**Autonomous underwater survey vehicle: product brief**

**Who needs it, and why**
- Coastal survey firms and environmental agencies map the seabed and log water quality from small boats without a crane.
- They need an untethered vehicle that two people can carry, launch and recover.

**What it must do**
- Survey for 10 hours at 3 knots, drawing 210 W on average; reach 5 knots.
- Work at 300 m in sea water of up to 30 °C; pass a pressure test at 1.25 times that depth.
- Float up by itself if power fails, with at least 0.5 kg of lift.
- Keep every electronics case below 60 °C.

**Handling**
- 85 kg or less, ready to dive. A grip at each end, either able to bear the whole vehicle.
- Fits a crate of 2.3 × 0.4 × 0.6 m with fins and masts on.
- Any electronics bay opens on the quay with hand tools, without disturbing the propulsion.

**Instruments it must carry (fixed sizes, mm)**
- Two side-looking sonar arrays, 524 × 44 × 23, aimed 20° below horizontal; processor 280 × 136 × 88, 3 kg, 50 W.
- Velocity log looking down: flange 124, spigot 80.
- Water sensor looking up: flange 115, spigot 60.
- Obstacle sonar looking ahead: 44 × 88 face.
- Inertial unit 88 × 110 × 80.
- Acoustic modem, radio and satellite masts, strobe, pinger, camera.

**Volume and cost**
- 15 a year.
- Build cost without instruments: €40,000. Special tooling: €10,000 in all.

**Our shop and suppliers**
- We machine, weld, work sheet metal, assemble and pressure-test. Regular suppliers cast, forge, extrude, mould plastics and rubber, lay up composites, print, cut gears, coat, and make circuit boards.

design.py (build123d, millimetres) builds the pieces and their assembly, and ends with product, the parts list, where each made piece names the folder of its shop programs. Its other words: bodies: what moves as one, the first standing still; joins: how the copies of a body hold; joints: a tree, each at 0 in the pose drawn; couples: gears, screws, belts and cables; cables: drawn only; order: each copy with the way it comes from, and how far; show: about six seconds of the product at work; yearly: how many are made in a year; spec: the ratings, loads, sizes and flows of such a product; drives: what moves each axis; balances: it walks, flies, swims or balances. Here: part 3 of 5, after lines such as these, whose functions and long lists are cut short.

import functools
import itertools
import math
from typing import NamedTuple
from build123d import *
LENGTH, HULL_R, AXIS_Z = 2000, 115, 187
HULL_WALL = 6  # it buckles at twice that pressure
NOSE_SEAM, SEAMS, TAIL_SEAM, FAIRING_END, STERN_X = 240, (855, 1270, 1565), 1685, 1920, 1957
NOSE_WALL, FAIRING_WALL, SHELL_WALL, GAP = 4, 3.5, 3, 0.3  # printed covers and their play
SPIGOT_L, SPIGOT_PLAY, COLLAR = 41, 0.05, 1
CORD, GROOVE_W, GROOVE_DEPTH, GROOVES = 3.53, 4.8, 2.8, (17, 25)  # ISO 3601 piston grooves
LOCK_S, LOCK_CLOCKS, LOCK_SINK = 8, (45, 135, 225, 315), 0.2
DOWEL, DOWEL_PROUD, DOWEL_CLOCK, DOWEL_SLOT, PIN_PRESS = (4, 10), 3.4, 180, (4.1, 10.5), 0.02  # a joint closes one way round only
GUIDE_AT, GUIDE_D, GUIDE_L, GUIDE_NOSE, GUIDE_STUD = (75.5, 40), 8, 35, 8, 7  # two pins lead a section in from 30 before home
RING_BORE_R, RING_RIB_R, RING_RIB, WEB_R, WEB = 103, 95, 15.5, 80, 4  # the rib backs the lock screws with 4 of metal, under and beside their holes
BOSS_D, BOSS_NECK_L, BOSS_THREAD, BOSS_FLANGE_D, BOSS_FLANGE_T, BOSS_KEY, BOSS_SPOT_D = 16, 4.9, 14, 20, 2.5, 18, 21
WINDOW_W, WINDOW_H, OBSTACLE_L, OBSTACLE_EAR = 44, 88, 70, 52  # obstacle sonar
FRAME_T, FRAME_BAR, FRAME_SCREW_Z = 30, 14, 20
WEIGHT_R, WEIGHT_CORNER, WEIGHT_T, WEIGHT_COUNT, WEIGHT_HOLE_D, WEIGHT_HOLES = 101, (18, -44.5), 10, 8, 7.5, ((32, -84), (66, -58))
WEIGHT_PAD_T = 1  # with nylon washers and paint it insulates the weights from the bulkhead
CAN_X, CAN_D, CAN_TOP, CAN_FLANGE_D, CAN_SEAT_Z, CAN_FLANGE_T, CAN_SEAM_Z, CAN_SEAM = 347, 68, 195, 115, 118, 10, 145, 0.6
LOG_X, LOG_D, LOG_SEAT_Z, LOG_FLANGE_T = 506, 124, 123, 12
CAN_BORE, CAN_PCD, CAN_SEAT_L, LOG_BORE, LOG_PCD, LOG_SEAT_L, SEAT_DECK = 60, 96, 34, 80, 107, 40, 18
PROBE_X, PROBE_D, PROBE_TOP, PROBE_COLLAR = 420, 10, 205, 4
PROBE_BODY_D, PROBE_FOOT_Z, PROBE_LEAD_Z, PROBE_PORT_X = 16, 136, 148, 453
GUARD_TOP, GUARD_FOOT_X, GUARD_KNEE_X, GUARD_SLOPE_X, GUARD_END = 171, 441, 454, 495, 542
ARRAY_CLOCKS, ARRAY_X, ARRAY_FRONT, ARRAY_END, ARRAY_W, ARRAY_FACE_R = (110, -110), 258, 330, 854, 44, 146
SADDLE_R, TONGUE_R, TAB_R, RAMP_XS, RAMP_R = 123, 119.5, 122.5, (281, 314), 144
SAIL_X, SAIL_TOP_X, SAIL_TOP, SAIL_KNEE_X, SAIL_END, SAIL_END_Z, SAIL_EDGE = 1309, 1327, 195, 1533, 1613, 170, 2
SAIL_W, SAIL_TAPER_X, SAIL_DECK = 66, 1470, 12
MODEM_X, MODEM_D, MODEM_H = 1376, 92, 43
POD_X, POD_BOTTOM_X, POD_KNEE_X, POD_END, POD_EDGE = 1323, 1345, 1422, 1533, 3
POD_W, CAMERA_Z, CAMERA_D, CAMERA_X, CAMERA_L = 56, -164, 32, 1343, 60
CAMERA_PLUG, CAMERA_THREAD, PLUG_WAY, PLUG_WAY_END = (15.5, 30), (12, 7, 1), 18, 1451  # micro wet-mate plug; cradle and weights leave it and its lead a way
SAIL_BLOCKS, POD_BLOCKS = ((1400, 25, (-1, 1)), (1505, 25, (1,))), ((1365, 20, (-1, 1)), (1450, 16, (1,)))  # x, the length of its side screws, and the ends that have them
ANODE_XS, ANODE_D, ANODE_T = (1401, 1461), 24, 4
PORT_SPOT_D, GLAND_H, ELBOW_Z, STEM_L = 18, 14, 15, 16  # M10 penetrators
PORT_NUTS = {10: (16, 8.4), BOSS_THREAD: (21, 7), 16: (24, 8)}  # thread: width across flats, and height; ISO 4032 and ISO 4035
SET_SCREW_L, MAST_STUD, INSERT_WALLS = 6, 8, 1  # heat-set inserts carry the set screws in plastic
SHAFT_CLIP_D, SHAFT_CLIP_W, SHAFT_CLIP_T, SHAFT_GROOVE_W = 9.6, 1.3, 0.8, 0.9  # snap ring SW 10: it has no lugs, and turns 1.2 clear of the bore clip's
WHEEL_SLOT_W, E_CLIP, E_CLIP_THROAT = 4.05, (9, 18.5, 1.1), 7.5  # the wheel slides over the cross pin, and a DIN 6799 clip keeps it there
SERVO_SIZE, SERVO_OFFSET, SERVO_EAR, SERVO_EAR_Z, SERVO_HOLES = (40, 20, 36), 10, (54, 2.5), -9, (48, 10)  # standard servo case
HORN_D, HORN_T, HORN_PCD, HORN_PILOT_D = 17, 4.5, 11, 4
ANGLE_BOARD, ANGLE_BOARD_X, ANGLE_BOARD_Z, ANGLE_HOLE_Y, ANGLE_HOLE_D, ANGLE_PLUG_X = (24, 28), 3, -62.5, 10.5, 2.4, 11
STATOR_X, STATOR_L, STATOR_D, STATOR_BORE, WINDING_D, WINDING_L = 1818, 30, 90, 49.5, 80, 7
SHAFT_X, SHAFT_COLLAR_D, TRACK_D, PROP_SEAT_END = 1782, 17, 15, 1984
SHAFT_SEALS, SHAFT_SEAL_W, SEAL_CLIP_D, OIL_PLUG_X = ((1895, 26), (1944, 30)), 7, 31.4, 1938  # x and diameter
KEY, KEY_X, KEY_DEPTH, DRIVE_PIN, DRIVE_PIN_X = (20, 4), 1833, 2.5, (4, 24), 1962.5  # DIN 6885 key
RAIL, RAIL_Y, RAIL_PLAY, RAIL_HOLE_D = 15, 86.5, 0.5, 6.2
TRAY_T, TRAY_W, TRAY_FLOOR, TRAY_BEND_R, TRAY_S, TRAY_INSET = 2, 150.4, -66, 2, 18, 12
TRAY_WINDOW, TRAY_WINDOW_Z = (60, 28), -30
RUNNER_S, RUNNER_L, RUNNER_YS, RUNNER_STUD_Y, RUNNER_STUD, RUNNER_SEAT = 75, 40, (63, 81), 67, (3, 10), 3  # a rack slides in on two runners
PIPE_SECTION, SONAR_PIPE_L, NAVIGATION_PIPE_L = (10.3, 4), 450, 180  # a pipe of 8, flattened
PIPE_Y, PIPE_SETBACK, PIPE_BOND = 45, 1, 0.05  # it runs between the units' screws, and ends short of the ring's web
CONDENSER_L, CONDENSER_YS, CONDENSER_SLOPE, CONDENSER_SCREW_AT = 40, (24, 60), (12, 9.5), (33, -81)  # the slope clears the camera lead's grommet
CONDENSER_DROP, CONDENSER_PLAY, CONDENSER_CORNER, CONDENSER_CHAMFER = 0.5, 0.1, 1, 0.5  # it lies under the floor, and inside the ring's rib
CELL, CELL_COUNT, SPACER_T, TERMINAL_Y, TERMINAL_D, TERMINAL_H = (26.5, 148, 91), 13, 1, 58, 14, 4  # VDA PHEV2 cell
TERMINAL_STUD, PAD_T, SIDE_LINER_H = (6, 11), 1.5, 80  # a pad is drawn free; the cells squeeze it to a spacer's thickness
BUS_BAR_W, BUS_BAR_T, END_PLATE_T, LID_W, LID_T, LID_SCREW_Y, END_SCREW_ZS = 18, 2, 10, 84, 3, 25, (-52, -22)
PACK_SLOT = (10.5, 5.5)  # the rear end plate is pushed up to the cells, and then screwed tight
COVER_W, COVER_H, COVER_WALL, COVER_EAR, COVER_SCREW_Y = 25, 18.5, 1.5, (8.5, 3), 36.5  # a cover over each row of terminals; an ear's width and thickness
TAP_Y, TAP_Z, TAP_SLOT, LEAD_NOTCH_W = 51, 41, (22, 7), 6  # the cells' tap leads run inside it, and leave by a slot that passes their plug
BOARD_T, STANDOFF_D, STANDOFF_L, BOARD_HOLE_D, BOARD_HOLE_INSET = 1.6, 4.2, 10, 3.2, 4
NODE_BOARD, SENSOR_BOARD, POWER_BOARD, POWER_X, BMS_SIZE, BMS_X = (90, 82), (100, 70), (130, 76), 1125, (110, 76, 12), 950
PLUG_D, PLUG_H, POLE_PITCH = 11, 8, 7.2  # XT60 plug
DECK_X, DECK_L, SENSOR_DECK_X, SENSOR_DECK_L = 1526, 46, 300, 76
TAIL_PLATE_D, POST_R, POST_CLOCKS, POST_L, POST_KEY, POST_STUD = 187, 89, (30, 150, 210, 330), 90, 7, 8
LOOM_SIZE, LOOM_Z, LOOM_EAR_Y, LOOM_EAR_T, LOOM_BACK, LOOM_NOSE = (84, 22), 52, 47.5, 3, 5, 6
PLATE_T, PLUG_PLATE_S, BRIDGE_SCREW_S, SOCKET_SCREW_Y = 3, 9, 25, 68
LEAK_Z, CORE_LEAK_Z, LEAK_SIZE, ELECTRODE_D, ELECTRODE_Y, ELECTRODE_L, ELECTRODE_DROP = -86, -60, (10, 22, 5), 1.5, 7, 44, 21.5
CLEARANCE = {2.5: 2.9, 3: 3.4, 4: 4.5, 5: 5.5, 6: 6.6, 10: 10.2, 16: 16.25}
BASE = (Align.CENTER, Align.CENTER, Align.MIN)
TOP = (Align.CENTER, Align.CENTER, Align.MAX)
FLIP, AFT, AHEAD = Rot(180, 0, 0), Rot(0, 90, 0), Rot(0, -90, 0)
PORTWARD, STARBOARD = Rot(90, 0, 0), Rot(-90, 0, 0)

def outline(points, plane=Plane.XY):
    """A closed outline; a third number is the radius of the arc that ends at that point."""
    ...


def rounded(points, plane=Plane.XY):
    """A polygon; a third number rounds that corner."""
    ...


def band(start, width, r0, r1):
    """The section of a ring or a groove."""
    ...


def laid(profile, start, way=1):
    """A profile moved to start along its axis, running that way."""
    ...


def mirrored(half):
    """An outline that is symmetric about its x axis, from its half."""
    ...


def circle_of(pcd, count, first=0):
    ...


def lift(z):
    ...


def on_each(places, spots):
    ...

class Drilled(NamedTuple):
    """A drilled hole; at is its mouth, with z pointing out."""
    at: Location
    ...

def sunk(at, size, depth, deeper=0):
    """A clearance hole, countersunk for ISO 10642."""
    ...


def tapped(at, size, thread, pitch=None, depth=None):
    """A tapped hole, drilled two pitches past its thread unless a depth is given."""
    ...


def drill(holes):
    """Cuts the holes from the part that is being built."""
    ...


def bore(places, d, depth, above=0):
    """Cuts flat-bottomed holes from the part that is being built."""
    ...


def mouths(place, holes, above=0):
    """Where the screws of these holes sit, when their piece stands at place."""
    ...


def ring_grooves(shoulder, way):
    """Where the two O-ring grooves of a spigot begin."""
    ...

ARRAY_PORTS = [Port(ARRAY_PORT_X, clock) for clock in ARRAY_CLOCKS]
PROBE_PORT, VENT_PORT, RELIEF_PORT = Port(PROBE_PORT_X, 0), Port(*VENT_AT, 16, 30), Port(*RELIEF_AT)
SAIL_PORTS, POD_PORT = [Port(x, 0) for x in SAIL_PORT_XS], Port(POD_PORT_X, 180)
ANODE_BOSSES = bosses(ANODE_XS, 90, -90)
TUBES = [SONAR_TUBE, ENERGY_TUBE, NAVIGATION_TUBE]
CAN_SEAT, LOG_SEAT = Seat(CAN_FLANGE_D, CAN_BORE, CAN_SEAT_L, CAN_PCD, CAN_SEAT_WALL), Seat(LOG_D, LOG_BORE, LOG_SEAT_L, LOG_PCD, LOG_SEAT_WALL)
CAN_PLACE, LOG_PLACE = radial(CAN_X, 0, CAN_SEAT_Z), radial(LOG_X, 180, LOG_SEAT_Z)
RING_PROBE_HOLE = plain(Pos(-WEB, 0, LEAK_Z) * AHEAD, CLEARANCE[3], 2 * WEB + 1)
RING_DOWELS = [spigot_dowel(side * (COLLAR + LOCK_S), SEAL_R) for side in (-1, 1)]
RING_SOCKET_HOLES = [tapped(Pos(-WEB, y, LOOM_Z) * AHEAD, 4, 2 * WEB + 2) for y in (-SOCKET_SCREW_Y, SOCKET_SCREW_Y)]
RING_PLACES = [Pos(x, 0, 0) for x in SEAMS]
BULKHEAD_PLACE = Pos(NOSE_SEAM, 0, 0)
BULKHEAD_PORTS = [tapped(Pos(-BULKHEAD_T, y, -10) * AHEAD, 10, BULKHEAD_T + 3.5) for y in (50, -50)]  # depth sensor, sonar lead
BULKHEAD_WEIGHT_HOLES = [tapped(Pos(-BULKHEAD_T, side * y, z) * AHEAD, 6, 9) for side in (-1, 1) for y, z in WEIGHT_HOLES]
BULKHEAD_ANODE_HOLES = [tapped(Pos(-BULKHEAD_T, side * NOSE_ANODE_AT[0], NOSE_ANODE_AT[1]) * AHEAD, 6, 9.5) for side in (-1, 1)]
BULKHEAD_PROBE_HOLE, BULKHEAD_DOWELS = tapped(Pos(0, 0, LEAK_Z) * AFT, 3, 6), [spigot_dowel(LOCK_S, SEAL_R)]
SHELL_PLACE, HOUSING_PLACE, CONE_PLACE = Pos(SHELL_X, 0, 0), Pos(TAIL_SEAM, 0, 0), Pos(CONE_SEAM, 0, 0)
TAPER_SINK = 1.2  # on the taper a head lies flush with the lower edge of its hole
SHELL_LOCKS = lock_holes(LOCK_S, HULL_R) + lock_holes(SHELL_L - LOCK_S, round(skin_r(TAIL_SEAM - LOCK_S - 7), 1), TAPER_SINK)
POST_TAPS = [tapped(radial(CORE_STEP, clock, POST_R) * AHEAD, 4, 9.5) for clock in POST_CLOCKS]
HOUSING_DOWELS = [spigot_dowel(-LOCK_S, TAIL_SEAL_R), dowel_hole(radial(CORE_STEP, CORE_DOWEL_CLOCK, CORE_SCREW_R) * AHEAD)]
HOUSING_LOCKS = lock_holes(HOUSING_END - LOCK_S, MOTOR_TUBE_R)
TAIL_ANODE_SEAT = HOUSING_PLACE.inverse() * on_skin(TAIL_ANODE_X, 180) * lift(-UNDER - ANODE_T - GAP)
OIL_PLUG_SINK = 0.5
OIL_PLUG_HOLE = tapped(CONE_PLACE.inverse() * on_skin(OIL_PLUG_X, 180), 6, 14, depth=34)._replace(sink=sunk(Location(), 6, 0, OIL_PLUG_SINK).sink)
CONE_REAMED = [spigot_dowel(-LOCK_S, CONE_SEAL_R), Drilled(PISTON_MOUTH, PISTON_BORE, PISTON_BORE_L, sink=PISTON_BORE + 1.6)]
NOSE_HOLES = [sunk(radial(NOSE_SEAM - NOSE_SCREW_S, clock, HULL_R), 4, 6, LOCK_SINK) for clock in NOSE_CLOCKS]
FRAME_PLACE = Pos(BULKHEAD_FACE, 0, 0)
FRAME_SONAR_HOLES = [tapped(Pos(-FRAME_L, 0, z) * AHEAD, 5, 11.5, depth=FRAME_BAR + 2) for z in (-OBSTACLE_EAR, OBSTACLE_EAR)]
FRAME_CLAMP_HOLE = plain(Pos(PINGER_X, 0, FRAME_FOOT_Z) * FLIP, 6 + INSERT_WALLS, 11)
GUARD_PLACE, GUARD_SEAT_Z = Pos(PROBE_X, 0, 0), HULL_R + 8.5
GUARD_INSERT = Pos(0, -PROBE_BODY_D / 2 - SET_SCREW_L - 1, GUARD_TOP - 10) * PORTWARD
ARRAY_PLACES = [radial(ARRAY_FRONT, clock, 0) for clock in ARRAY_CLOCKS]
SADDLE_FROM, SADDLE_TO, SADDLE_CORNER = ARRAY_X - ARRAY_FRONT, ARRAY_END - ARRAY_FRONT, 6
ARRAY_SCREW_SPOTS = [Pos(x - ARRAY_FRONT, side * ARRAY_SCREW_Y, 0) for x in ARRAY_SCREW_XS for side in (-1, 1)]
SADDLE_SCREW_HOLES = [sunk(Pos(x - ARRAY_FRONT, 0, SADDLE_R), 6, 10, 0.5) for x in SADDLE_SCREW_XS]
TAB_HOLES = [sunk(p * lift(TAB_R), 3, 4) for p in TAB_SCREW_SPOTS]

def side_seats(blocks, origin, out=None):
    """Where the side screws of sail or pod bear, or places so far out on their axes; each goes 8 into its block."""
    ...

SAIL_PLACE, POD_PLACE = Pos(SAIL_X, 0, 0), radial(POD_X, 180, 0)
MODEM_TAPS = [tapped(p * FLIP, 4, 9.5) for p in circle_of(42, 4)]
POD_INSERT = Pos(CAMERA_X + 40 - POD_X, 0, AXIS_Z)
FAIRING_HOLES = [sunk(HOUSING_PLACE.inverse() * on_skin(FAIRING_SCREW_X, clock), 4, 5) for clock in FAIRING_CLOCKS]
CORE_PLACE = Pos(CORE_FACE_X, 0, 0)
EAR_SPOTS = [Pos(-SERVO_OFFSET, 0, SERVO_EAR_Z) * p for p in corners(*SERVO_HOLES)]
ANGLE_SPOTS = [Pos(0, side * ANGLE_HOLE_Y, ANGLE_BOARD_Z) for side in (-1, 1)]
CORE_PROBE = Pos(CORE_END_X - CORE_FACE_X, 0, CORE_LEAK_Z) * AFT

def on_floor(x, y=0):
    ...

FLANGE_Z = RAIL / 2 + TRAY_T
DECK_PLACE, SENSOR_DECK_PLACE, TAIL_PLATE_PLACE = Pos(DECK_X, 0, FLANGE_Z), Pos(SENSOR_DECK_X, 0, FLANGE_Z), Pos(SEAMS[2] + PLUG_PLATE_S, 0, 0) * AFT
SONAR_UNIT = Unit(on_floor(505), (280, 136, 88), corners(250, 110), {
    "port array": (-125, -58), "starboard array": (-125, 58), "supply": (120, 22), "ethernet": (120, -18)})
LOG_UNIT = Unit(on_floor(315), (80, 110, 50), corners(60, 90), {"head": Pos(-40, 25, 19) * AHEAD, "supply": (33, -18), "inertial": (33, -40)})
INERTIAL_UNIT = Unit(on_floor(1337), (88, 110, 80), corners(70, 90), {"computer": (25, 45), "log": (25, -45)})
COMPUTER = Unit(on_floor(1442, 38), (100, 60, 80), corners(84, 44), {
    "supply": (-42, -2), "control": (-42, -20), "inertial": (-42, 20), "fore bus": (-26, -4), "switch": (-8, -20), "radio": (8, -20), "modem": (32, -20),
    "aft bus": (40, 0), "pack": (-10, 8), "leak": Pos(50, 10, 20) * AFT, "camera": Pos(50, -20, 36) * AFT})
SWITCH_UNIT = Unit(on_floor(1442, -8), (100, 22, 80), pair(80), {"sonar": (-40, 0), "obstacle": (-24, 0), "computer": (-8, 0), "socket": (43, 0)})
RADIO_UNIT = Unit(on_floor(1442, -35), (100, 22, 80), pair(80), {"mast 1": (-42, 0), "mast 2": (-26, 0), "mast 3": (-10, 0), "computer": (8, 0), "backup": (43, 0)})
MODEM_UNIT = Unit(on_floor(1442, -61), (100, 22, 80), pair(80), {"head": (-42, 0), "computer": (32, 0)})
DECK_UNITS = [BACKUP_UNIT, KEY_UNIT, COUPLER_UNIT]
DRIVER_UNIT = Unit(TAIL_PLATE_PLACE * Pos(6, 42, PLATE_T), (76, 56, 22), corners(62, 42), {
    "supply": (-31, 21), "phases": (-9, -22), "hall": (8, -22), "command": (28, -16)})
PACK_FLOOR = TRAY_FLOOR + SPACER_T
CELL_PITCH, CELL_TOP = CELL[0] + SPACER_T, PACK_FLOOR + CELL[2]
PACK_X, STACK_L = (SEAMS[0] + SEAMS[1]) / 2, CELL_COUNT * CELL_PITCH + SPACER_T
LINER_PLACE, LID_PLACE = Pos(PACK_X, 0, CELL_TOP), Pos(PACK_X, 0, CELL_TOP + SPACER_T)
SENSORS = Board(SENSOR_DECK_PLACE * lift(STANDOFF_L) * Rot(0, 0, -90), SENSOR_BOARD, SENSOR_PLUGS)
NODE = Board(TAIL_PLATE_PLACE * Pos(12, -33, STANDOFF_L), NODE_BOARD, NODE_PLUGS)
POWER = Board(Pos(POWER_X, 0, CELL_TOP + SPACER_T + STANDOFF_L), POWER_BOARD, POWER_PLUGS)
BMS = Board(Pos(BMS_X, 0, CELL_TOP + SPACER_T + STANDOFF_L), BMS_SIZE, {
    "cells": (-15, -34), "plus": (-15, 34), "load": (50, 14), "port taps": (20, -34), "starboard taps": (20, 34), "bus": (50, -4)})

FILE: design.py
END_PLATE_XS = [PACK_X + side * (STACK_L + END_PLATE_T) / 2 for side in (-1, 1)]


class Bay(NamedTuple):
    """A tray on two rails. They hang from the ring at end, and slide onto two screw heads at start."""
    start: float
    end: float
    screw_xs: tuple
    window_xs: tuple
    units: list
    lead_holes: list = []
    side_xs: list = []
    tray_end: float = 0

    @property
    def rail_length(self):
        return self.end - self.start - RAIL_PLAY

    @property
    def rails(self):
        return [Pos(self.end, y, 0) for y in (-RAIL_Y, RAIL_Y)]

    @property
    def rail_holes(self):
        return [tapped(AFT, 6, 14), Drilled(Pos(-self.rail_length, 0, 0) * AHEAD, 10.5, 8, sink=13),
                *[tapped(Pos(x - self.end, 0, RAIL / 2), 4, 7.5) for x in self.screw_xs]]

    @property
    def seam(self):
        return self.start if self.start == NOSE_SEAM else self.start - WEB

    @property
    def tray_place(self):
        return Pos(self.seam + TRAY_S, 0, 0)

    @property
    def tray_length(self):
        return (self.tray_end or self.end - TRAY_INSET) - self.tray_place.position.X

    @property
    def runners(self):
        return [Pos(self.seam + RUNNER_S, 0, 0) * Rot(0, 0, turn) for turn in (0, 180)]

    @property
    def pipes(self):
        return [Pos(self.end - PIPE_SETBACK, y, PIPE_Z) for y in (PIPE_Y, -PIPE_Y)]

    @property
    def condensers(self):
        return [Pos(self.end - CONDENSER_L / 2, 0, 0) * Rot(0, 0, turn) for turn in (0, 180)]

    @property
    def floor_holes(self):
        """Each as x, y and diameter."""
        holes = [*[(u.place * p, CLEARANCE[4]) for u in self.units for p in u.feet], *[(p * RUNNER_STUD_AT, RUNNER_STUD[0]) for p in self.runners]]
        return [*[(p.position.X, p.position.Y, d) for p, d in holes], *[(*p, GROMMET_D) for p in self.lead_holes]]


CAMERA_WAY, GROMMET_D, RUNNER_STUD_AT = (1522, 18), 18, on_floor(0, RUNNER_STUD_Y) * FLIP
SONAR_BAY = Bay(NOSE_SEAM, SEAMS[0] - WEB, (SENSOR_DECK_X, 465, 630), (310, 400, 490, 580), [SONAR_UNIT, LOG_UNIT], tray_end=650)
ENERGY_BAY = Bay(SEAMS[0] + WEB, SEAMS[1] - WEB, (SEAMS[0] + BRIDGE_SCREW_S, 1000, 1115, 1230), (960, 1062, 1165), [], [], END_PLATE_XS)
NAVIGATION_BAY = Bay(SEAMS[1] + WEB, SEAMS[2] - WEB, (SEAMS[1] + BRIDGE_SCREW_S, 1410, DECK_X), (1350, 1470), [INERTIAL_UNIT, COMPUTER, SWITCH_UNIT, RADIO_UNIT, MODEM_UNIT], [CAMERA_WAY])
BAYS, COOLED_BAYS = [SONAR_BAY, ENERGY_BAY, NAVIGATION_BAY], {"Sonar": SONAR_BAY, "Navigation": NAVIGATION_BAY}
TRAY_EDGE = RAIL_Y + RAIL / 2


def rail(bay):
    with BuildPart() as part:
        Box(bay.rail_length, RAIL, RAIL, align=(Align.MAX, Align.CENTER, Align.CENTER))
        drill(bay.rail_holes)
    return part.part


def tray(bay):
    inner, outer, wall = TRAY_BEND_R, TRAY_BEND_R + TRAY_T, TRAY_W / 2
    upper = [(wall, TRAY_FLOOR, inner), (wall, FLANGE_Z, outer), (TRAY_EDGE, FLANGE_Z)]
    lower = [(TRAY_EDGE, FLANGE_Z - TRAY_T), (wall + TRAY_T, FLANGE_Z - TRAY_T, inner), (wall + TRAY_T, TRAY_FLOOR - TRAY_T, outer)]
    x0 = bay.tray_place.position.X
    with BuildPart() as part:
        extrude(rounded([*upper, *lower, *laid([*upper, *lower], 0, -1)[::-1]], Plane.YZ), bay.tray_length, dir=(1, 0, 0))
        with BuildSketch(Plane.XZ):
            with Locations(*[(x - x0, TRAY_WINDOW_Z) for x in bay.window_xs]):
                SlotOverall(*TRAY_WINDOW)
            for x, slotted in zip(bay.side_xs, (False, True)):
                with Locations(*[(x - x0, z) for z in END_SCREW_ZS]):
                    SlotOverall(*PACK_SLOT) if slotted else Circle(CLEARANCE[5] / 2)
        extrude(amount=TRAY_EDGE, both=True, mode=Mode.SUBTRACT)
        bore([Pos(x - x0, y, FLANGE_Z) for x in bay.screw_xs for y in (-RAIL_Y, RAIL_Y)], CLEARANCE[4], TRAY_T)
        for x, y, d in bay.floor_holes:
            bore([on_floor(x - x0, y)], d, TRAY_T)
    return part.part


def make_sonar_rail():
    return rail(SONAR_BAY)


def make_energy_rail():
    return rail(ENERGY_BAY)


def make_navigation_rail():
    return rail(NAVIGATION_BAY)


def make_sonar_tray():
    return tray(SONAR_BAY)


def make_energy_tray():
    return tray(ENERGY_BAY)


def make_navigation_tray():
    return tray(NAVIGATION_BAY)


RUNNER_NUT_AT = RUNNER_STUD_AT * lift(TRAY_T + RUNNER_SEAT)


def make_runner():
    """It carries the rack's front end through the tube, clear of the seal bore; its lip lies against the tray's wall."""
    r, under, wall, half = HULL_R - HULL_WALL - GAP, TRAY_FLOOR - TRAY_T, TRAY_W / 2 + TRAY_T + 0.1, RUNNER_L / 2
    inner, outer = RUNNER_YS
    with BuildPart() as part:
        extrude(outline([(inner, under), (wall, under), (wall, under + 10), (outer, under + 10), (outer, -HULL_R), (inner, -HULL_R)], Plane.YZ), half, both=True)
        revolve(outline([(-half, 0), (-half, r - 2.5), (8 - half, r), (half - 8, r), (half, r - 2.5), (half, 0)]), Axis.X, mode=Mode.INTERSECT)
        bore([RUNNER_NUT_AT], 11, 0, above=20)
        bore([RUNNER_NUT_AT], CLEARANCE[3], RUNNER_SEAT)
    return part.part


PIPE_Z, CONDENSER_TOP = TRAY_FLOOR - TRAY_T - PIPE_SECTION[1] / 2, TRAY_FLOOR - TRAY_T - CONDENSER_DROP
PIPE_GROOVE_W, PIPE_GROOVE_Z, PIPE_GROOVE_R = PIPE_SECTION[0] + 2 * PIPE_BOND, PIPE_Z - PIPE_SECTION[1] / 2 - PIPE_BOND, PIPE_SECTION[1] / 2
CONDENSER_HOLES = [tapped(Pos(0, *CONDENSER_SCREW_AT) * end * lift(CONDENSER_L / 2), 6, 14) for end in (AFT, AHEAD)]


def condenser_section():
    (inner, outer), (run, fall) = CONDENSER_YS, CONDENSER_SLOPE
    with BuildSketch(Plane.YZ) as sketch:
        Polygon((inner, -HULL_R), (outer, -HULL_R), (outer, CONDENSER_TOP), (inner + run, CONDENSER_TOP), (inner, CONDENSER_TOP - fall), align=None)
        Circle(RING_RIB_R - CONDENSER_PLAY, mode=Mode.INTERSECT)
        fillet(sketch.vertices(), CONDENSER_CORNER)
    return sketch.sketch


def make_condenser_block():
    """A heat pipe is bonded into its groove. It bears on the ring's web, and the rib round its back keeps it from turning; turned end for end, it fits the other side."""
    with BuildPart() as part:
        extrude(condenser_section(), CONDENSER_L / 2, both=True)
        chamfer(part.faces().filter_by(Plane.YZ).edges(), CONDENSER_CHAMFER)
        with BuildSketch(Plane.YZ), Locations((PIPE_Y, PIPE_GROOVE_Z)):
            RectangleRounded(PIPE_GROOVE_W, 2 * PIPE_SECTION[1], PIPE_GROOVE_R, align=(Align.CENTER, Align.MIN))
        extrude(amount=CONDENSER_L, both=True, mode=Mode.SUBTRACT)
        drill(CONDENSER_HOLES)
    return part.part


def pierce(plate_place, places, d):
    """Cuts holes from the sketch of a plate, under these places in the vehicle."""
    with Locations(*[tuple((plate_place.inverse() * p).position)[:2] for p in places]):
        Circle(d / 2, mode=Mode.SUBTRACT)


def feet(units):
    return [u.place * p for u in units for p in u.feet]


def deck_screws(place):
    return [place * Pos(0, y, TRAY_T) for y in (-RAIL_Y, RAIL_Y)]


def deck(place, length, holes, d):
    """A plate across a tray."""
    with BuildPart() as part:
        with BuildSketch():
            RectangleRounded(length, 2 * TRAY_EDGE - 2, 4)
            pierce(place, deck_screws(place), CLEARANCE[4])
            pierce(place, holes, d)
        extrude(amount=TRAY_T)
    return part.part


def make_deck():
    """It carries the backup battery high, and the magnetic switch close to the wall."""
    return deck(DECK_PLACE, DECK_L, feet(DECK_UNITS), CLEARANCE[4])


def make_sensor_deck():
    """It holds the sensor board at the tube's mouth."""
    return deck(SENSOR_DECK_PLACE, SENSOR_DECK_L, SENSORS.standoffs, STANDOFF_D)


# The three plates that carry a connector stand across the hull: their z runs aft, and their x down.
SOCKET_PLATE_PLACES = [Pos(x - WEB - PLATE_T, 0, 0) * AFT for x in SEAMS]
PLUG_PLATE_PLACES = [Pos(x + PLUG_PLATE_S, 0, 0) * AFT for x in SEAMS]
LOOM_EARS = [Pos(0, y, 0) for y in (-LOOM_EAR_Y, LOOM_EAR_Y)]
LOOM_TAPS = [tapped(Pos(-LOOM_Z, 0, PLATE_T) * p, 3, PLATE_T + 1) for p in LOOM_EARS]
LOOM_WINDOW = (LOOM_SIZE[1] + 1, LOOM_SIZE[0] + 1, 3)
LOOM_EDGES = (LOOM_Z - 16, LOOM_Z + 18)  # the heights between which a plate holds it


def cut_loom_window():
    with Locations((-LOOM_Z, 0)):
        RectangleRounded(*LOOM_WINDOW, mode=Mode.SUBTRACT)


def cut_guide_holes():
    with Locations(*[(-GUIDE_AT[1], side * GUIDE_AT[0]) for side in (-1, 1)]):
        Circle(GUIDE_D / 2 + RAIL_PLAY, mode=Mode.SUBTRACT)


def make_socket_plate():
    with BuildPart() as part:
        with BuildSketch():
            add(rounded(mirrored([(-LOOM_EDGES[0], 77, 3), (-LOOM_Z - 1, 77, 5), (-LOOM_EDGES[1], 60, 5)])))
            cut_loom_window()
            pierce(SOCKET_PLATE_PLACES[0], mouths(RING_PLACES[0], RING_SOCKET_HOLES), CLEARANCE[4])
        extrude(amount=PLATE_T)
        drill(LOOM_TAPS)
    return part.part


BRIDGE_BEND_Z, BRIDGE_FOOT_L, BRIDGE_YS = FLANGE_Z + 2 * PLATE_T, BRIDGE_SCREW_S + 7 - PLUG_PLATE_S, (RAIL_Y - 7, RAIL_Y + 6.5)


def bridge_arch(foot_z):
    """The upright of the plug bridge, with legs that reach down to foot_z."""
    inner, outer = BRIDGE_YS
    with BuildSketch() as sketch:
        add(rounded(mirrored([(-LOOM_EDGES[0], 56, 8), (-BRIDGE_BEND_Z - 4, inner, 4), (-foot_z, inner), (-foot_z, outer), (-BRIDGE_BEND_Z - 3, outer, 4),
                              (-GUIDE_AT[1] - 7, GUIDE_AT[0] + 5.5, 8), (-LOOM_EDGES[1], 60, 5)])))
        cut_loom_window()
        cut_guide_holes()
    return sketch.sketch


def make_plug_bridge():
    """An arch whose two feet are bent aft onto the tray's flanges."""
    t, low = PLATE_T, -FLANGE_Z
    foot = [(-BRIDGE_BEND_Z, 0), (low, 2 * t, -2 * t), (low, BRIDGE_FOOT_L), (low - t, BRIDGE_FOOT_L), (low - t, 2 * t), (-BRIDGE_BEND_Z, t, t)]
    with BuildPart() as part:
        extrude(bridge_arch(BRIDGE_BEND_Z), t, dir=(0, 0, 1))
        for side in (-1, 1):
            extrude(outline(foot, Plane.XZ.offset(-side * BRIDGE_YS[0])), BRIDGE_YS[1] - BRIDGE_YS[0], dir=(0, side, 0))
        bore([Pos(low - t, y, BRIDGE_SCREW_S - PLUG_PLATE_S) * AHEAD for y in (-RAIL_Y, RAIL_Y)], CLEARANCE[4], t)
        drill(LOOM_TAPS)
    return part.part


POST_PLACES = mouths(HOUSING_PLACE, POST_TAPS)


def make_tail_plate():
    """It stands on four posts; its notches clear the rail screws and the leak probe. Posts and air lead 0.6 W/K into the sea-cooled hull,
    so the motor driver, which loses about 15 W at top speed, runs some 25 K over the water."""
    with BuildPart() as part:
        with BuildSketch():
            Circle(TAIL_PLATE_D / 2)
            cut_loom_window()
            cut_guide_holes()
            with Locations((TAIL_PLATE_D / 2, 0)):
                RectangleRounded(35, LEAK_SIZE[1] + 4, 3, mode=Mode.SUBTRACT)
            with GridLocations(0, TAIL_PLATE_D, 1, 2):
                SlotOverall(28, 14, rotation=90, mode=Mode.SUBTRACT)
            pierce(TAIL_PLATE_PLACE, [*POST_PLACES, *feet([DRIVER_UNIT])], CLEARANCE[4])
            pierce(TAIL_PLATE_PLACE, NODE.standoffs, STANDOFF_D)
        extrude(amount=PLATE_T)
        drill(LOOM_TAPS)
    return part.part


CELL_XS = [PACK_X + (k - (CELL_COUNT - 1) / 2) * CELL_PITCH for k in range(CELL_COUNT)]
TERMINAL_Z = CELL_TOP + TERMINAL_H
BUS_BAR_PLACES = [Pos(x + CELL_PITCH / 2, TERMINAL_Y * (-1) ** k, TERMINAL_Z) for k, x in enumerate(CELL_XS[:-1])]
LUG_PLACES = [Pos(CELL_XS[0], -TERMINAL_Y, TERMINAL_Z) * Rot(0, 0, 180), Pos(CELL_XS[-1], TERMINAL_Y, TERMINAL_Z)]  # minus, plus


def across(x, thickness):
    """The place of a plate that stands across the pack, with its y upward."""
    return Location(Plane.YZ.offset(x - thickness / 2)) * Pos(0, PACK_FLOOR + CELL[2] / 2, 0)


END_PLATE_PLACES = [across(x, END_PLATE_T) for x in END_PLATE_XS]
END_SIDE_HOLES = [tapped(Pos(0, z - PACK_FLOOR - CELL[2] / 2, END_PLATE_T / 2) * side * lift(TRAY_W / 2), 5, 11.5) for side in (AHEAD, AFT) for z in END_SCREW_ZS]
END_TOP_HOLES = [tapped(Pos(y, CELL[2] / 2, END_PLATE_T / 2) * STARBOARD, 5, 10.5) for y in (-LID_SCREW_Y, LID_SCREW_Y)]


def make_end_plate():
    with BuildPart() as part:
        with BuildSketch():
            RectangleRounded(TRAY_W, CELL[2], 5)
            with GridLocations(40, 0, 3, 1):
                SlotOverall(50, 24, rotation=90, mode=Mode.SUBTRACT)
        extrude(amount=END_PLATE_T)
        drill(END_SIDE_HOLES + END_TOP_HOLES)
    return part.part


def cell_sheet(width, thickness):
    with BuildPart() as part:
        with BuildSketch():
            RectangleRounded(width, CELL[2], 3)
        extrude(amount=thickness)
    return part.part


def make_cell_spacer():
    """It keeps the outer cells off the end plates."""
    return cell_sheet(TRAY_W - 2 * GAP, SPACER_T)


def make_cell_pad():
    """Microcellular polyurethane; it insulates two cells, takes up their swelling, and keeps the stack pressed."""
    return cell_sheet(CELL[1], PAD_T)


def make_bus_bar():
    with BuildPart() as part:
        with BuildSketch():
            RectangleRounded(CELL_PITCH + BUS_BAR_W, BUS_BAR_W, 4)
            with GridLocations(CELL_PITCH, 0, 2, 1):
                Circle(CLEARANCE[6] / 2, mode=Mode.SUBTRACT)
        extrude(amount=BUS_BAR_T)
    return part.part


COVER_L = STACK_L + END_PLATE_T + COVER_EAR[0]
COVER_PLACES = [LINER_PLACE * Rot(0, 0, turn) for turn in (0, 180)]  # starboard, port
COVER_SCREW_SPOTS = [Pos(x - PACK_X, COVER_SCREW_Y, SPACER_T + LID_T) for x in END_PLATE_XS]
LID_TAPS = [tapped(LID_PLACE.inverse() * p, 3, LID_T + 1) for p in on_each(COVER_PLACES, COVER_SCREW_SPOTS)]


def make_terminal_cover():
    """It shuts in a row of bars, nuts and studs from above and from all sides, and has a rib between each two bars; z = 0 is the top of the cells."""
    room_h, room_w, lug_x = COVER_H - COVER_WALL, COVER_W - 2 * COVER_WALL, CELL_XS[-1] + LUG_LEAD.position.X - PACK_X
    with BuildPart() as part:
        with BuildSketch(Plane.XY.offset(GAP)), Locations((0, TERMINAL_Y)):
            RectangleRounded(COVER_L, COVER_W, 2)
        extrude(amount=COVER_H - GAP)
        with Locations(*[p * Pos(0, -COVER_EAR[0] / 2, 0) for p in COVER_SCREW_SPOTS]):
            Box(COVER_EAR[0], TERMINAL_Y - COVER_SCREW_Y, COVER_EAR[1], align=(Align.CENTER, Align.MIN, Align.MIN))
        with Locations((0, TERMINAL_Y)):
            Box(COVER_L - 2 * COVER_WALL, room_w, room_h, align=BASE, mode=Mode.SUBTRACT)
        with Locations(*[(x + CELL_PITCH / 2 - PACK_X, TERMINAL_Y + room_w / 2, GAP) for x in CELL_XS[1::2]]):
            Box(COVER_WALL, room_w / 2 + TERMINAL_STUD[0] / 2, room_h - GAP, align=(Align.CENTER, Align.MAX, Align.MIN))
        with BuildSketch(Plane.XY.offset(COVER_H)), Locations((0, TAP_Y - 0.5)):
            RectangleRounded(*TAP_SLOT, 2)
        extrude(amount=-COVER_WALL, mode=Mode.SUBTRACT)
        with BuildSketch(Plane.XY.offset(COVER_H)), Locations((lug_x + LEAD_NOTCH_W, TERMINAL_Y)):  # open to the end, so that it goes on round the lug's lead
            SlotCenterToCenter(2 * LEAD_NOTCH_W, LEAD_NOTCH_W)
        extrude(amount=-COVER_H, mode=Mode.SUBTRACT)
        bore([p * lift(COVER_EAR[1]) for p in COVER_SCREW_SPOTS], CLEARANCE[3], COVER_EAR[1])
    return part.part


def lid_outline():
    """It has a slot over each cell's vent."""
    with BuildSketch() as sketch:
        RectangleRounded(STACK_L + 2 * END_PLATE_T + 7, LID_W, 4)
        with GridLocations(CELL_PITCH, 0, CELL_COUNT, 1):
            SlotOverall(32, 14, rotation=90, mode=Mode.SUBTRACT)
        pierce(LID_PLACE, mouths(END_PLATE_PLACES[0], END_TOP_HOLES), CLEARANCE[5])
        with Locations(*[(END_PLATE_XS[1] - PACK_X, y) for y in (-LID_SCREW_Y, LID_SCREW_Y)]):
            SlotOverall(*PACK_SLOT, mode=Mode.SUBTRACT)
    return sketch.sketch


def make_floor_liner():
    """It keeps the cells' cans off the tray."""
    with BuildPart() as part:
        with BuildSketch():
            RectangleRounded(STACK_L + 2 * END_PLATE_T, TRAY_W - 2 * TRAY_BEND_R, 3)
        extrude(amount=SPACER_T)
    return part.part


SIDE_LINER_PLACES = [Pos(PACK_X, 0, TRAY_FLOOR + TRAY_BEND_R + SIDE_LINER_H / 2) * side * lift(TRAY_W / 2 - SPACER_T) for side in (PORTWARD, STARBOARD)]


def make_side_liner():
    """It covers a wall of the tray and its windows, and leaves the cells 0.2 of play."""
    with BuildPart() as part:
        with BuildSketch():
            RectangleRounded(STACK_L - 6, SIDE_LINER_H, 3)
        extrude(amount=SPACER_T)
    return part.part


def make_lid_liner():
    with BuildPart() as part:
        extrude(lid_outline(), SPACER_T)
        bore([h.at for h in LID_TAPS], CLEARANCE[3], LID_T)
    return part.part


def make_pack_lid():
    """It holds the cells down, and carries the boards and the terminal covers."""
    with BuildPart() as part:
        extrude(lid_outline(), LID_T)
        bore([LID_PLACE.inverse() * p * lift(LID_T) for p in POWER.standoffs + BMS.standoffs], STANDOFF_D, LID_T)
        drill(LID_TAPS)
    return part.part


def bare_board(size, holes, d, x=0):
    with BuildPart() as part:
        with BuildSketch():
            with Locations((x, 0)):
                RectangleRounded(*size[:2], 2)
            with Locations(*[tuple(p.position)[:2] for p in holes]):
                Circle(d / 2, mode=Mode.SUBTRACT)
        extrude(amount=BOARD_T)
    return part.part


def make_node_board():
    return bare_board(NODE_BOARD, NODE.holes, BOARD_HOLE_D)


def make_sensor_board():
    return bare_board(SENSOR_BOARD, SENSORS.holes, BOARD_HOLE_D)


def make_power_board():
    return bare_board(POWER_BOARD, POWER.holes, BOARD_HOLE_D)


def make_angle_board():
    return bare_board(ANGLE_BOARD, ANGLE_SPOTS, ANGLE_HOLE_D, ANGLE_BOARD_X)


# ================================================================ standard parts
def screw(head, d, length, key, top):
    """head: its outline as (z, r), from the shank to the top."""
    with BuildPart() as part:
        revolve(outline([(-length, 0), (-length, 0.39 * d), (0.11 * d - length, d / 2), *head, (top, 0)], Plane.ZX), Axis.Z)
        with BuildSketch(Plane.XY.offset(top)):
            RegularPolygon(key / 2, 6, major_radius=False)
        extrude(amount=-0.44 * d, mode=Mode.SUBTRACT)
    return part.part


@functools.cache
def make_cap_screw(d, length):
    r, key = {2.5: (2.25, 2), 3: (2.75, 2.5), 4: (3.5, 3), 5: (4.25, 4), 6: (5, 5)}[d]
    return screw([(0, d / 2), (0, r), (0.9 * d, r), (d, r - 0.08 * d)], d, length, key, d)


SMALL_KEY = {3: 2, 4: 2.5, 5: 3, 6: 4}


@functools.cache
def make_countersunk_screw(d, length):
    return screw([(-0.62 * d, d / 2), (0, 1.12 * d)], d, length, SMALL_KEY[d], 0)


@functools.cache
def make_button_screw(d, length):
    r = {3: 2.85, 4: 3.8, 5: 4.75, 6: 5.25}[d]
    return screw([(0, d / 2), (0, r), (0.08 * d, r), (0.55 * d, 0.43 * d, 1.1 * d)], d, length, SMALL_KEY[d], 0.55 * d)


def make_set_screw():
    return screw([(0, 3)], 6, SET_SCREW_L, 3, 0)


def make_tapping_screw(d, length, head_d, head_h):
    with BuildPart() as part:
        revolve(outline([(-length, 0), (-length, 0.1 * d), (0.8 * d - length, d / 2), (0, d / 2), (0, head_d / 2), (0.55 * head_h, head_d / 2),
                         (head_h, head_d / 3), (head_h, 0)], Plane.ZX), Axis.Z)
        with Locations(lift(head_h), lift(head_h) * Rot(0, 0, 90)):
            Box(head_d / 2, 0.2 * d, head_h / 2, align=TOP, mode=Mode.SUBTRACT)
    return part.part


def make_lock_nut(d):
    key, hexagon, height = {3: (5.5, 2.4, 4), 6: (10, 5.2, 7), 8: (13, 6.8, 9.2)}[d]
    with BuildPart() as part:
        with BuildSketch():
            RegularPolygon(key / 2, 6, major_radius=False)
        extrude(amount=hexagon)
        Cylinder(0.47 * key, height, align=BASE)
        Hole(d / 2)
    return part.part


def make_port_nut(d):
    key, height = PORT_NUTS[d]
    corner = key / math.sqrt(3)
    with BuildPart() as part:
        with BuildSketch():
            RegularPolygon(corner, 6)
        extrude(amount=height)
        bevel = 0.8 * (corner - key / 2)
        revolve(outline([(0, d / 2), (0, key / 2), (bevel, corner), (height - bevel, corner), (height, key / 2), (height, d / 2)], Plane.ZX), Axis.Z, mode=Mode.INTERSECT)
    return part.part


POST_HOLES = [tapped(lift(POST_L), 4, 9)]


def make_post():
    with BuildPart() as part:
        with BuildSketch():
            RegularPolygon(POST_KEY / 2, 6, major_radius=False)
        extrude(amount=POST_L)
        Cylinder(2, POST_STUD, align=TOP)
        drill(POST_HOLES)
    return part.part


def make_guide_pin():
    r = GUIDE_D / 2
    with BuildPart() as part:
        revolve(outline([(-GUIDE_STUD, 0), (-GUIDE_STUD, 2.5), (0, 2.5), (0, r), (GUIDE_L - GUIDE_NOSE, r), (GUIDE_L, r - 1.8), (GUIDE_L, 0)], Plane.ZX), Axis.Z)
        with BuildSketch(Plane.XY.offset(GUIDE_L)):
            RegularPolygon(1.25, 6, major_radius=False)
        extrude(amount=-3, mode=Mode.SUBTRACT)
    return part.part


def sleeve(bore_d, d, length):
    with BuildPart() as part:
        revolve(outline(band(0, length, bore_d / 2, d / 2), Plane.ZX), Axis.Z)
    return part.part


def make_insert(d, length):
    with BuildPart() as part:
        revolve(outline(band(-length, length, d / 2, (d + INSERT_WALLS) / 2), Plane.ZX), Axis.Z)
    return part.part


def make_inner_ring(bore_d, d, width):
    return sleeve(bore_d, bore_d + 0.32 * (d - bore_d), width)


def make_outer_ring(bore_d, d, width):
    return sleeve(bore_d + 0.36 * (d - bore_d), d, width)


def make_pin(d, length, lead=0.1):
    with BuildPart() as part:
        Cylinder(d / 2, length, align=BASE)
        chamfer(part.edges().filter_by(GeomType.CIRCLE), lead * d)
    return part.part


def make_key():
    with BuildPart() as part:
        with BuildSketch():
            SlotOverall(*KEY)
        extrude(amount=KEY[1])
    return part.part


@functools.cache
def make_o_ring(bore_d, cord):
    with BuildPart() as part:
        Torus((bore_d + cord) / 2, cord / 2)
    return part.part


def make_circlip(d, width, lug, thickness):
    """For a bore, as it lies in a groove of diameter d; its two lugs reach in so far."""
    sweep_angle, eye_r = 310, lug / 2 - 0.1
    with BuildPart() as part:
        revolve(outline(band(0, thickness, d / 2 - width, d / 2), Plane.ZX), Axis.Z, sweep_angle)
        with PolarLocations(d / 2 - lug + eye_r, 2, angular_range=sweep_angle, endpoint=True):
            Cylinder(eye_r, thickness, align=BASE)
            Hole(1)
    return part.part


def make_snap_ring():
    with BuildPart() as part:
        revolve(outline(band(0, SHAFT_CLIP_T, SHAFT_CLIP_D / 2, SHAFT_CLIP_D / 2 + SHAFT_CLIP_W), Plane.ZX), Axis.Z, 335)
    return part.part


def make_e_clip():
    groove, d, thickness = E_CLIP
    with BuildPart() as part:
        with BuildSketch():
            Circle(d / 2)
            Circle(groove / 2, mode=Mode.SUBTRACT)
            Rectangle(d, E_CLIP_THROAT, align=(Align.MIN, Align.CENTER), mode=Mode.SUBTRACT)
        extrude(amount=thickness)
    return part.part


def make_grommet():
    """z = 0 is the top of the sheet."""
    r, lip = GROMMET_D / 2, GROMMET_D / 2 + 2
    with BuildPart() as part:
        revolve(rounded([(1.5, r - 2, 0.7), (1.5, lip, 0.7), (0, lip), (0, r), (-TRAY_T, r), (-TRAY_T, lip), (-TRAY_T - 1.5, lip, 0.7), (-TRAY_T - 1.5, r - 2, 0.7)], Plane.ZX), Axis.Z)
    return part.part


def make_shaft_seal(d):
    """Its lip faces aft."""
    r, lip = d / 2, TRACK_D / 2
    with BuildPart() as part:
        revolve(outline([(0, r), (SHAFT_SEAL_W, r), (SHAFT_SEAL_W, r - 1.6), (1.6, r - 1.6), (1.6, lip + 1.8), (6, lip + 1.8), (6, lip + 0.4),
                         (4.5, lip - 0.2), (3, lip + 0.3), (0, lip + 0.3)], Plane.ZX), Axis.Z)
    return part.part


# ================================================================ bought units
def make_unit(unit):
    with BuildPart() as part:
        Box(*unit.size, align=BASE)
        fillet(part.edges().filter_by(Axis.Z), 3)
        with Locations(*[unit.socket(name) for name in unit.plugs]):
            Cylinder(PLUG_D / 2, PLUG_H, align=BASE)
        drill(unit.holes)
    return part.part


def make_heat_pipe(length):
    """x = 0 is its cold end."""
    with BuildPart() as part:
        with BuildSketch(Plane.YZ):
            SlotOverall(*PIPE_SECTION)
        extrude(amount=-length)
    return part.part


LOOM_REACH = (PLUG_PLATE_S + WEB) / 2 + PLATE_T  # from a half's ears to where the two meet
LOOM_SOCKETS, LOOM_PLUGS = [p * Pos(-LOOM_Z, 0, 0) * FLIP for p in SOCKET_PLATE_PLACES], [p * Pos(-LOOM_Z, 0, PLATE_T) for p in PLUG_PLATE_PLACES]


def make_loom_half(male):
    """z = 0 is the face of its ears that lies on the plate; its cables leave along z."""
    width, height = LOOM_SIZE
    with BuildPart() as part:
        with BuildSketch(Plane.XY.offset(LOOM_BACK)):
            RectangleRounded(height, width, 3)
        extrude(amount=-LOOM_BACK - LOOM_REACH + 0.25)
        with BuildSketch():
            SlotCenterToCenter(2 * LOOM_EAR_Y, 9, rotation=90)
        extrude(amount=LOOM_EAR_T)
        with BuildSketch(Plane.XY.offset(0.25 - LOOM_REACH)):
            RectangleRounded(height - (4.4 if male else 4), width - (4.4 if male else 4), 2)
        extrude(amount=-LOOM_NOSE if male else LOOM_NOSE, mode=Mode.ADD if male else Mode.SUBTRACT)
        bore([p * lift(LOOM_EAR_T) for p in LOOM_EARS], CLEARANCE[3], LOOM_EAR_T)
    return part.part

def make_battery_manager():
    with BuildPart() as part:
        add(bare_board(BMS_SIZE, BMS.holes, BOARD_HOLE_D))
        Box(BMS_SIZE[0] - 22, BMS_SIZE[1] - 18, BMS_SIZE[2], align=BASE)
    return part.part


TERMINALS = [Pos(0, y, CELL[2] + TERMINAL_H) for y in (-TERMINAL_Y, TERMINAL_Y)]


def make_cell():
    with BuildPart() as part:
        Box(*CELL, align=BASE)
        fillet(part.edges().filter_by(Axis.X).group_by(Axis.Z)[0], 2.5)
        with Locations(*TERMINALS):
            Cylinder(TERMINAL_D / 2, TERMINAL_H, align=TOP)
            Cylinder(TERMINAL_STUD[0] / 2, TERMINAL_STUD[1], align=BASE)
    return part.part


LUG_LEAD = Pos(12.5, 0, 11)


def make_lug():
    with BuildPart() as part:
        with BuildSketch():
            with Locations((5, 0)):
                SlotOverall(23, 12)
            Circle(3.2, mode=Mode.SUBTRACT)
        extrude(amount=BUS_BAR_T)
        with Locations(LUG_LEAD):
            Cylinder(3.5, 10, align=TOP)
    return part.part


def make_stator():
    inner = STATOR_BORE / 2
    with BuildPart() as part:
        revolve(outline(band(0, STATOR_L, inner, STATOR_D / 2 - 0.02), Plane.ZX), Axis.Z)
        revolve(rounded([(*p, 2.5) for p in band(-WINDING_L, STATOR_L + 2 * WINDING_L, inner + 1, WINDING_D / 2)], Plane.ZX), Axis.Z)
    return part.part


SERVO_HORN_HOLES = [tapped(p, 2.5, HORN_T) for p in circle_of(HORN_PCD, 3)]


def make_servo():
    with BuildPart() as part:
        with Locations((-SERVO_OFFSET, 0)):
            Box(*SERVO_SIZE, align=TOP)
        fillet(part.edges().filter_by(Axis.Z), 1.5)
        with Locations((-SERVO_OFFSET, 0, SERVO_EAR_Z)):
            Box(SERVO_EAR[0], SERVO_SIZE[1] - 2, SERVO_EAR[1], align=BASE)
        bore([p * lift(SERVO_EAR[1]) for p in EAR_SPOTS], 3.6, SERVO_EAR[1])
        bore([Location()], 6.06, 8.2)
    return part.part


def make_servo_horn():
    with BuildPart() as part:
        revolve(outline([(3, 0), (3, HORN_PILOT_D / 2 - 0.02), (0, HORN_PILOT_D / 2 - 0.02), (0, HORN_D / 2), (0.2 - HORN_T, HORN_D / 2), (0.2 - HORN_T, 3),
                         (-HORN_T - 8, 3), (-HORN_T - 8, 0)], Plane.ZX), Axis.Z)
        drill(SERVO_HORN_HOLES)
    return part.part


SENSOR_GROOVE_Z, SENSOR_SPIGOT_L = -11, 15


def flanged_sensor(seat, flange_t, outer, inner, rim=()):
    """outer, inner and rim: its outline beyond the flange, beyond the spigot, and down the flange's edge."""
    r = seat.bore / 2 - SPIGOT_PLAY
    with BuildPart() as part:
        revolve(rounded([*outer, (flange_t, seat.d / 2, 1.5), *rim, (0, seat.d / 2), (0, r), (-SENSOR_SPIGOT_L, r, 1), *inner], Plane.ZX), Axis.Z)
        revolve(outline(band(SENSOR_GROOVE_Z, GROOVE_W, seat.bore / 2 - GROOVE_DEPTH, r + 1), Plane.ZX), Axis.Z, mode=Mode.SUBTRACT)
        drill([sunk(h.at * lift(flange_t), 5, flange_t + 1) for h in seat.holes])
    return part.part


CAN_LEAD, LOG_LEAD = lift(-SENSOR_SPIGOT_L - PLUG_H) * FLIP, Pos(-PLUG_D / 2 - 1.5, 0, -LOG_SEAT_L - 4) * AHEAD


def make_water_sensor():
    def seam(z, r):
        return [(z + CAN_SEAM, r), (z, r - CAN_SEAM), (z - CAN_SEAM, r)]

    top, plug = CAN_TOP - CAN_SEAT_Z, -SENSOR_SPIGOT_L - PLUG_H
    can = [(top, 0), (top, CAN_D / 2, 6), *seam(CAN_SEAM_Z - CAN_SEAT_Z, CAN_D / 2), (CAN_FLANGE_T, CAN_D / 2)]
    return flanged_sensor(CAN_SEAT, CAN_FLANGE_T, can, [(-SENSOR_SPIGOT_L, 7), (plug, 7), (plug, 0)], seam(CAN_FLANGE_T / 2, CAN_FLANGE_D / 2))


def make_velocity_log():
    body = LOG_BORE / 2 - 3
    return flanged_sensor(LOG_SEAT, LOG_FLANGE_T, [(LOG_FLANGE_T, 0)],
                          [(-SENSOR_SPIGOT_L, body), (-LOG_SEAT_L, body, 2), (-LOG_SEAT_L, 7), (-LOG_SEAT_L - 9, 7), (-LOG_SEAT_L - 9, 0)])


ARRAY_SCREW_R = ARRAY_FACE_R - 6


def make_sonar_array():
    with BuildPart() as part:
        with Locations(lift(SADDLE_R)):
            Box(SADDLE_TO, ARRAY_W, ARRAY_FACE_R - SADDLE_R, align=(Align.MIN, Align.CENTER, Align.MIN))
        fillet(part.edges().filter_by(Axis.Z).group_by(Axis.X)[-1], SADDLE_CORNER)
        chamfer([e for e in part.edges().group_by(Axis.Z)[-1] if e.center().X > 1], 3.5)
        bore([p * lift(ARRAY_SCREW_R) for p in ARRAY_SCREW_SPOTS], 9.5, 0, above=7)
        bore([p * lift(ARRAY_SCREW_R) for p in ARRAY_SCREW_SPOTS], CLEARANCE[5], 20)
    return part.part


OBSTACLE_FLANGE = 6
OBSTACLE_LEAD = Pos(OBSTACLE_L - 18, -WINDOW_W / 2, 0) * PORTWARD


def make_obstacle_sonar():
    with BuildPart() as part:
        with BuildSketch(Plane.YZ):
            RectangleRounded(WINDOW_W, WINDOW_H, 3)
        extrude(amount=OBSTACLE_L)
        with BuildSketch(Plane.YZ.offset(OBSTACLE_L)):
            RectangleRounded(FRAME_T, 2 * OBSTACLE_EAR + 14, 5)
        extrude(amount=-OBSTACLE_FLANGE)
        bore(mouths(FRAME_PLACE, FRAME_SONAR_HOLES, OBSTACLE_FLANGE), CLEARANCE[5], OBSTACLE_FLANGE)
    return part.part


def spindle(profile):
    """A round fitting along z from its outline; a third number rounds that corner."""
    with BuildPart() as part:
        revolve(rounded([(profile[0][0], 0), *profile, (profile[-1][0], 0)], Plane.ZX), Axis.Z)
    return part.part


def make_probe():
    shoulder = GUARD_TOP + PROBE_COLLAR - PROBE_FOOT_Z
    return spindle([(0, PROBE_BODY_D / 2, 1), (shoulder, PROBE_BODY_D / 2, 1), (shoulder, PROBE_D / 2), (PROBE_TOP - PROBE_FOOT_Z, PROBE_D / 2, 3)])


CAMERA_HOLES = [tapped(lift(CAMERA_L), CAMERA_THREAD[0], CAMERA_THREAD[1] + 2, CAMERA_THREAD[2])]


def make_camera():
    with BuildPart() as part:
        add(make_pin(CAMERA_D, CAMERA_L, 0.03))
        drill(CAMERA_HOLES)
    return part.part


def make_camera_plug():
    (d, length), (thread_d, stem_l, _) = CAMERA_PLUG, CAMERA_THREAD
    return spindle([(-stem_l, thread_d / 2), (0, thread_d / 2), (0, d / 2), (length - 8, d / 2, 2), (length, 4, 1)])


def make_mast(d, top):
    return spindle([(-SAIL_DECK, MAST_STUD / 2), (0, MAST_STUD / 2), (0, d / 2), (top - SAIL_TOP, d / 2, 4)])


def make_modem_head():
    with BuildPart() as part:
        add(spindle([(0, MODEM_D / 2, 1), (MODEM_H, MODEM_D / 2, 8)]))
        drill(MODEM_TAPS)
    return part.part


def threaded_fitting(thread, d, height, edge, key, boss=None):
    """A round cap on a threaded stem, with a socket for its key; boss: diameter and height of a plug in its middle."""
    plug = [(height, boss[0] / 2), (height + boss[1], boss[0] / 2, 0.5)] if boss else []
    profile = [(-STEM_L, thread / 2), (0, thread / 2), (0, d / 2), (height, d / 2, edge), *plug]
    with BuildPart() as part:
        add(spindle(profile))
        with BuildSketch(Plane.XY.offset(profile[-1][0])):
            RegularPolygon(key / 2, 6, major_radius=False)
        extrude(amount=-3, mode=Mode.SUBTRACT)
    return part.part


def make_penetrator(tip_d=9):
    with BuildPart() as part:
        add(spindle([(-STEM_L, 5), (0, 5), (0, 8), (3, 8), (3, tip_d / 2), (GLAND_H, tip_d / 2, 1)]))
        with BuildSketch(Plane.XY.offset(3)):
            RegularPolygon(6.5, 6, major_radius=False)
        extrude(amount=6)
    return part.part


ELBOW_LEAD = Pos(9, 0, ELBOW_Z) * AFT


def make_elbow_penetrator():
    with BuildPart() as part:
        add(spindle([(-STEM_L, 5), (0, 5), (0, 8), (3, 8), (3, 6), (ELBOW_Z + 5.5, 6, 2)]))
        with Locations(ELBOW_LEAD):
            Cylinder(4.5, 9, align=TOP)
    return part.part


def make_anode():
    with BuildPart() as part:
        add(spindle([(0, ANODE_D / 2), (ANODE_T, ANODE_D / 2, 2.5)]))
        drill([sunk(lift(ANODE_T), 6, ANODE_T + 1)])
    return part.part


RING_PROBES = [RING_PROBE_HOLE.at, RING_PROBE_HOLE.at * lift(-2 * WEB) * FLIP]  # before and behind the web; a probe's x points up
END_PROBES = [place * Rot(0, 0, 180) for place in (BULKHEAD_PLACE * BULKHEAD_PROBE_HOLE.at, CORE_PLACE * CORE_PROBE)]
LEAK_PLACES = on_each(RING_PLACES, RING_PROBES) + END_PROBES
LEAK_PLUG, LEAK_LINK = (Pos(LEAK_SIZE[0] / 2, y, LEAK_SIZE[2] / 2) * AFT for y in (-ELECTRODE_Y, ELECTRODE_Y))


def make_leak_probe():
    """Its two electrodes reach out past the spigot, and down to the bilge."""
    with BuildPart() as part:
        Box(*LEAK_SIZE, align=BASE)
        Hole(CLEARANCE[3] / 2)
        for y in (-ELECTRODE_Y, ELECTRODE_Y):
            with BuildLine() as wire:
                FilletPolyline((0, y, 1), (0, y, ELECTRODE_L), (-ELECTRODE_DROP, y, ELECTRODE_L), radius=3)
            with BuildSketch(Plane((0, y, 1))):
                Circle(ELECTRODE_D / 2)
            sweep(path=wire.line)
    return part.part


# ================================================================ where the copies stand
VEHICLE = Pos(0, 0, AXIS_Z)


def put(piece, places):
    return [VEHICLE * place * piece for place in places]


def along_x(*xs):
    return [Pos(x, 0, 0) * AFT for x in xs]


def ring_seats(*shoulders):
    return along_x(*[start + GROOVE_W / 2 for x, way in shoulders for start in ring_grooves(x, way)])


def ring_bore(seal_r):
    return round(2 * (seal_r - GROOVE_DEPTH), 1)


BOSS_PLACES = [boss.seat for tube in TUBES for boss in tube.bosses]
LOCK_SCREWS = [*[p for tube in TUBES for p in mouths(tube.origin, tube.locks, -LOCK_SINK)], *mouths(SHELL_PLACE, SHELL_LOCKS[:4], -LOCK_SINK),
               *mouths(HOUSING_PLACE, HOUSING_LOCKS, -LOCK_SINK)]
TAIL_LOCK_SCREWS = mouths(SHELL_PLACE, SHELL_LOCKS[4:], -TAPER_SINK)
DOWEL_SEATS = [("Bulkhead-1", BULKHEAD_PLACE, BULKHEAD_DOWELS), *[(f"Joint ring-{k + 1}", p, RING_DOWELS) for k, p in enumerate(RING_PLACES)],
               ("Tail housing-1", HOUSING_PLACE, HOUSING_DOWELS), ("End cone-1", CONE_PLACE, CONE_REAMED[:1])]
DOWEL_PLACES = [p for _, place, holes in DOWEL_SEATS for p in mouths(place, holes, DOWEL_PROUD - DOWEL[1])]
HULL_RINGS = ring_seats((NOSE_SEAM, 1), *[(x + way * COLLAR, way) for x in SEAMS for way in (-1, 1)])
NOSE_SCREWS, FAIRING_SCREWS = mouths(Location(), NOSE_HOLES, -LOCK_SINK), mouths(HOUSING_PLACE, FAIRING_HOLES)
SENSOR_SCREWS = mouths(CAN_PLACE, CAN_SEAT.holes, CAN_FLANGE_T) + mouths(LOG_PLACE, LOG_SEAT.holes, LOG_FLANGE_T)
SENSOR_RING = lift(SENSOR_GROOVE_Z + GROOVE_W / 2)
DEPTH_PLACE, NOSE_GLAND = mouths(BULKHEAD_PLACE, BULKHEAD_PORTS)
GLANDS = [NOSE_GLAND, PROBE_PORT.seat, *[p.seat for p in SAIL_PORTS]]
ELBOWS = [*[p.seat for p in ARRAY_PORTS], POD_PORT.seat * Rot(0, 0, 180)]
PORT_NUT_PLACES, BOSS_NUT_PLACES, LARGE_NUT_PLACES = ([p.nut for tube in TUBES for p in tube.ports + tube.bosses if p.thread == d] for d in PORT_NUTS)
SADDLE_SCREWS = [s for p in ARRAY_PLACES for s in mouths(p, SADDLE_SCREW_HOLES, -0.5)]
ARRAY_SCREWS = on_each(ARRAY_PLACES, [p * lift(ARRAY_SCREW_R) for p in ARRAY_SCREW_SPOTS])
TAB_SCREWS = [s for p in ARRAY_PLACES for s in mouths(p, TAB_HOLES)]
ANODE_PLACES = [*[boss.seat * lift(BOSS_FLANGE_T) for boss in ANODE_BOSSES], *mouths(BULKHEAD_PLACE, BULKHEAD_ANODE_HOLES), HOUSING_PLACE * TAIL_ANODE_SEAT]
WEIGHT_SEATS = mouths(BULKHEAD_PLACE, BULKHEAD_WEIGHT_HOLES, WEIGHT_PAD_T + WEIGHT_COUNT * WEIGHT_T)
SAIL_SCREWS, POD_SCREWS = on_each([SAIL_PLACE], side_seats(SAIL_BLOCKS, SAIL_X)), on_each([POD_PLACE], side_seats(POD_BLOCKS, POD_X))
CLAMP_INSERTS = [FRAME_PLACE * FRAME_CLAMP_HOLE.at * lift(-1), GUARD_PLACE * GUARD_INSERT, POD_PLACE * POD_INSERT]
SET_SCREWS = [p * lift(-1) for p in CLAMP_INSERTS]
OIL_PLUG = CONE_PLACE * OIL_PLUG_HOLE.at * lift(-OIL_PLUG_SINK)
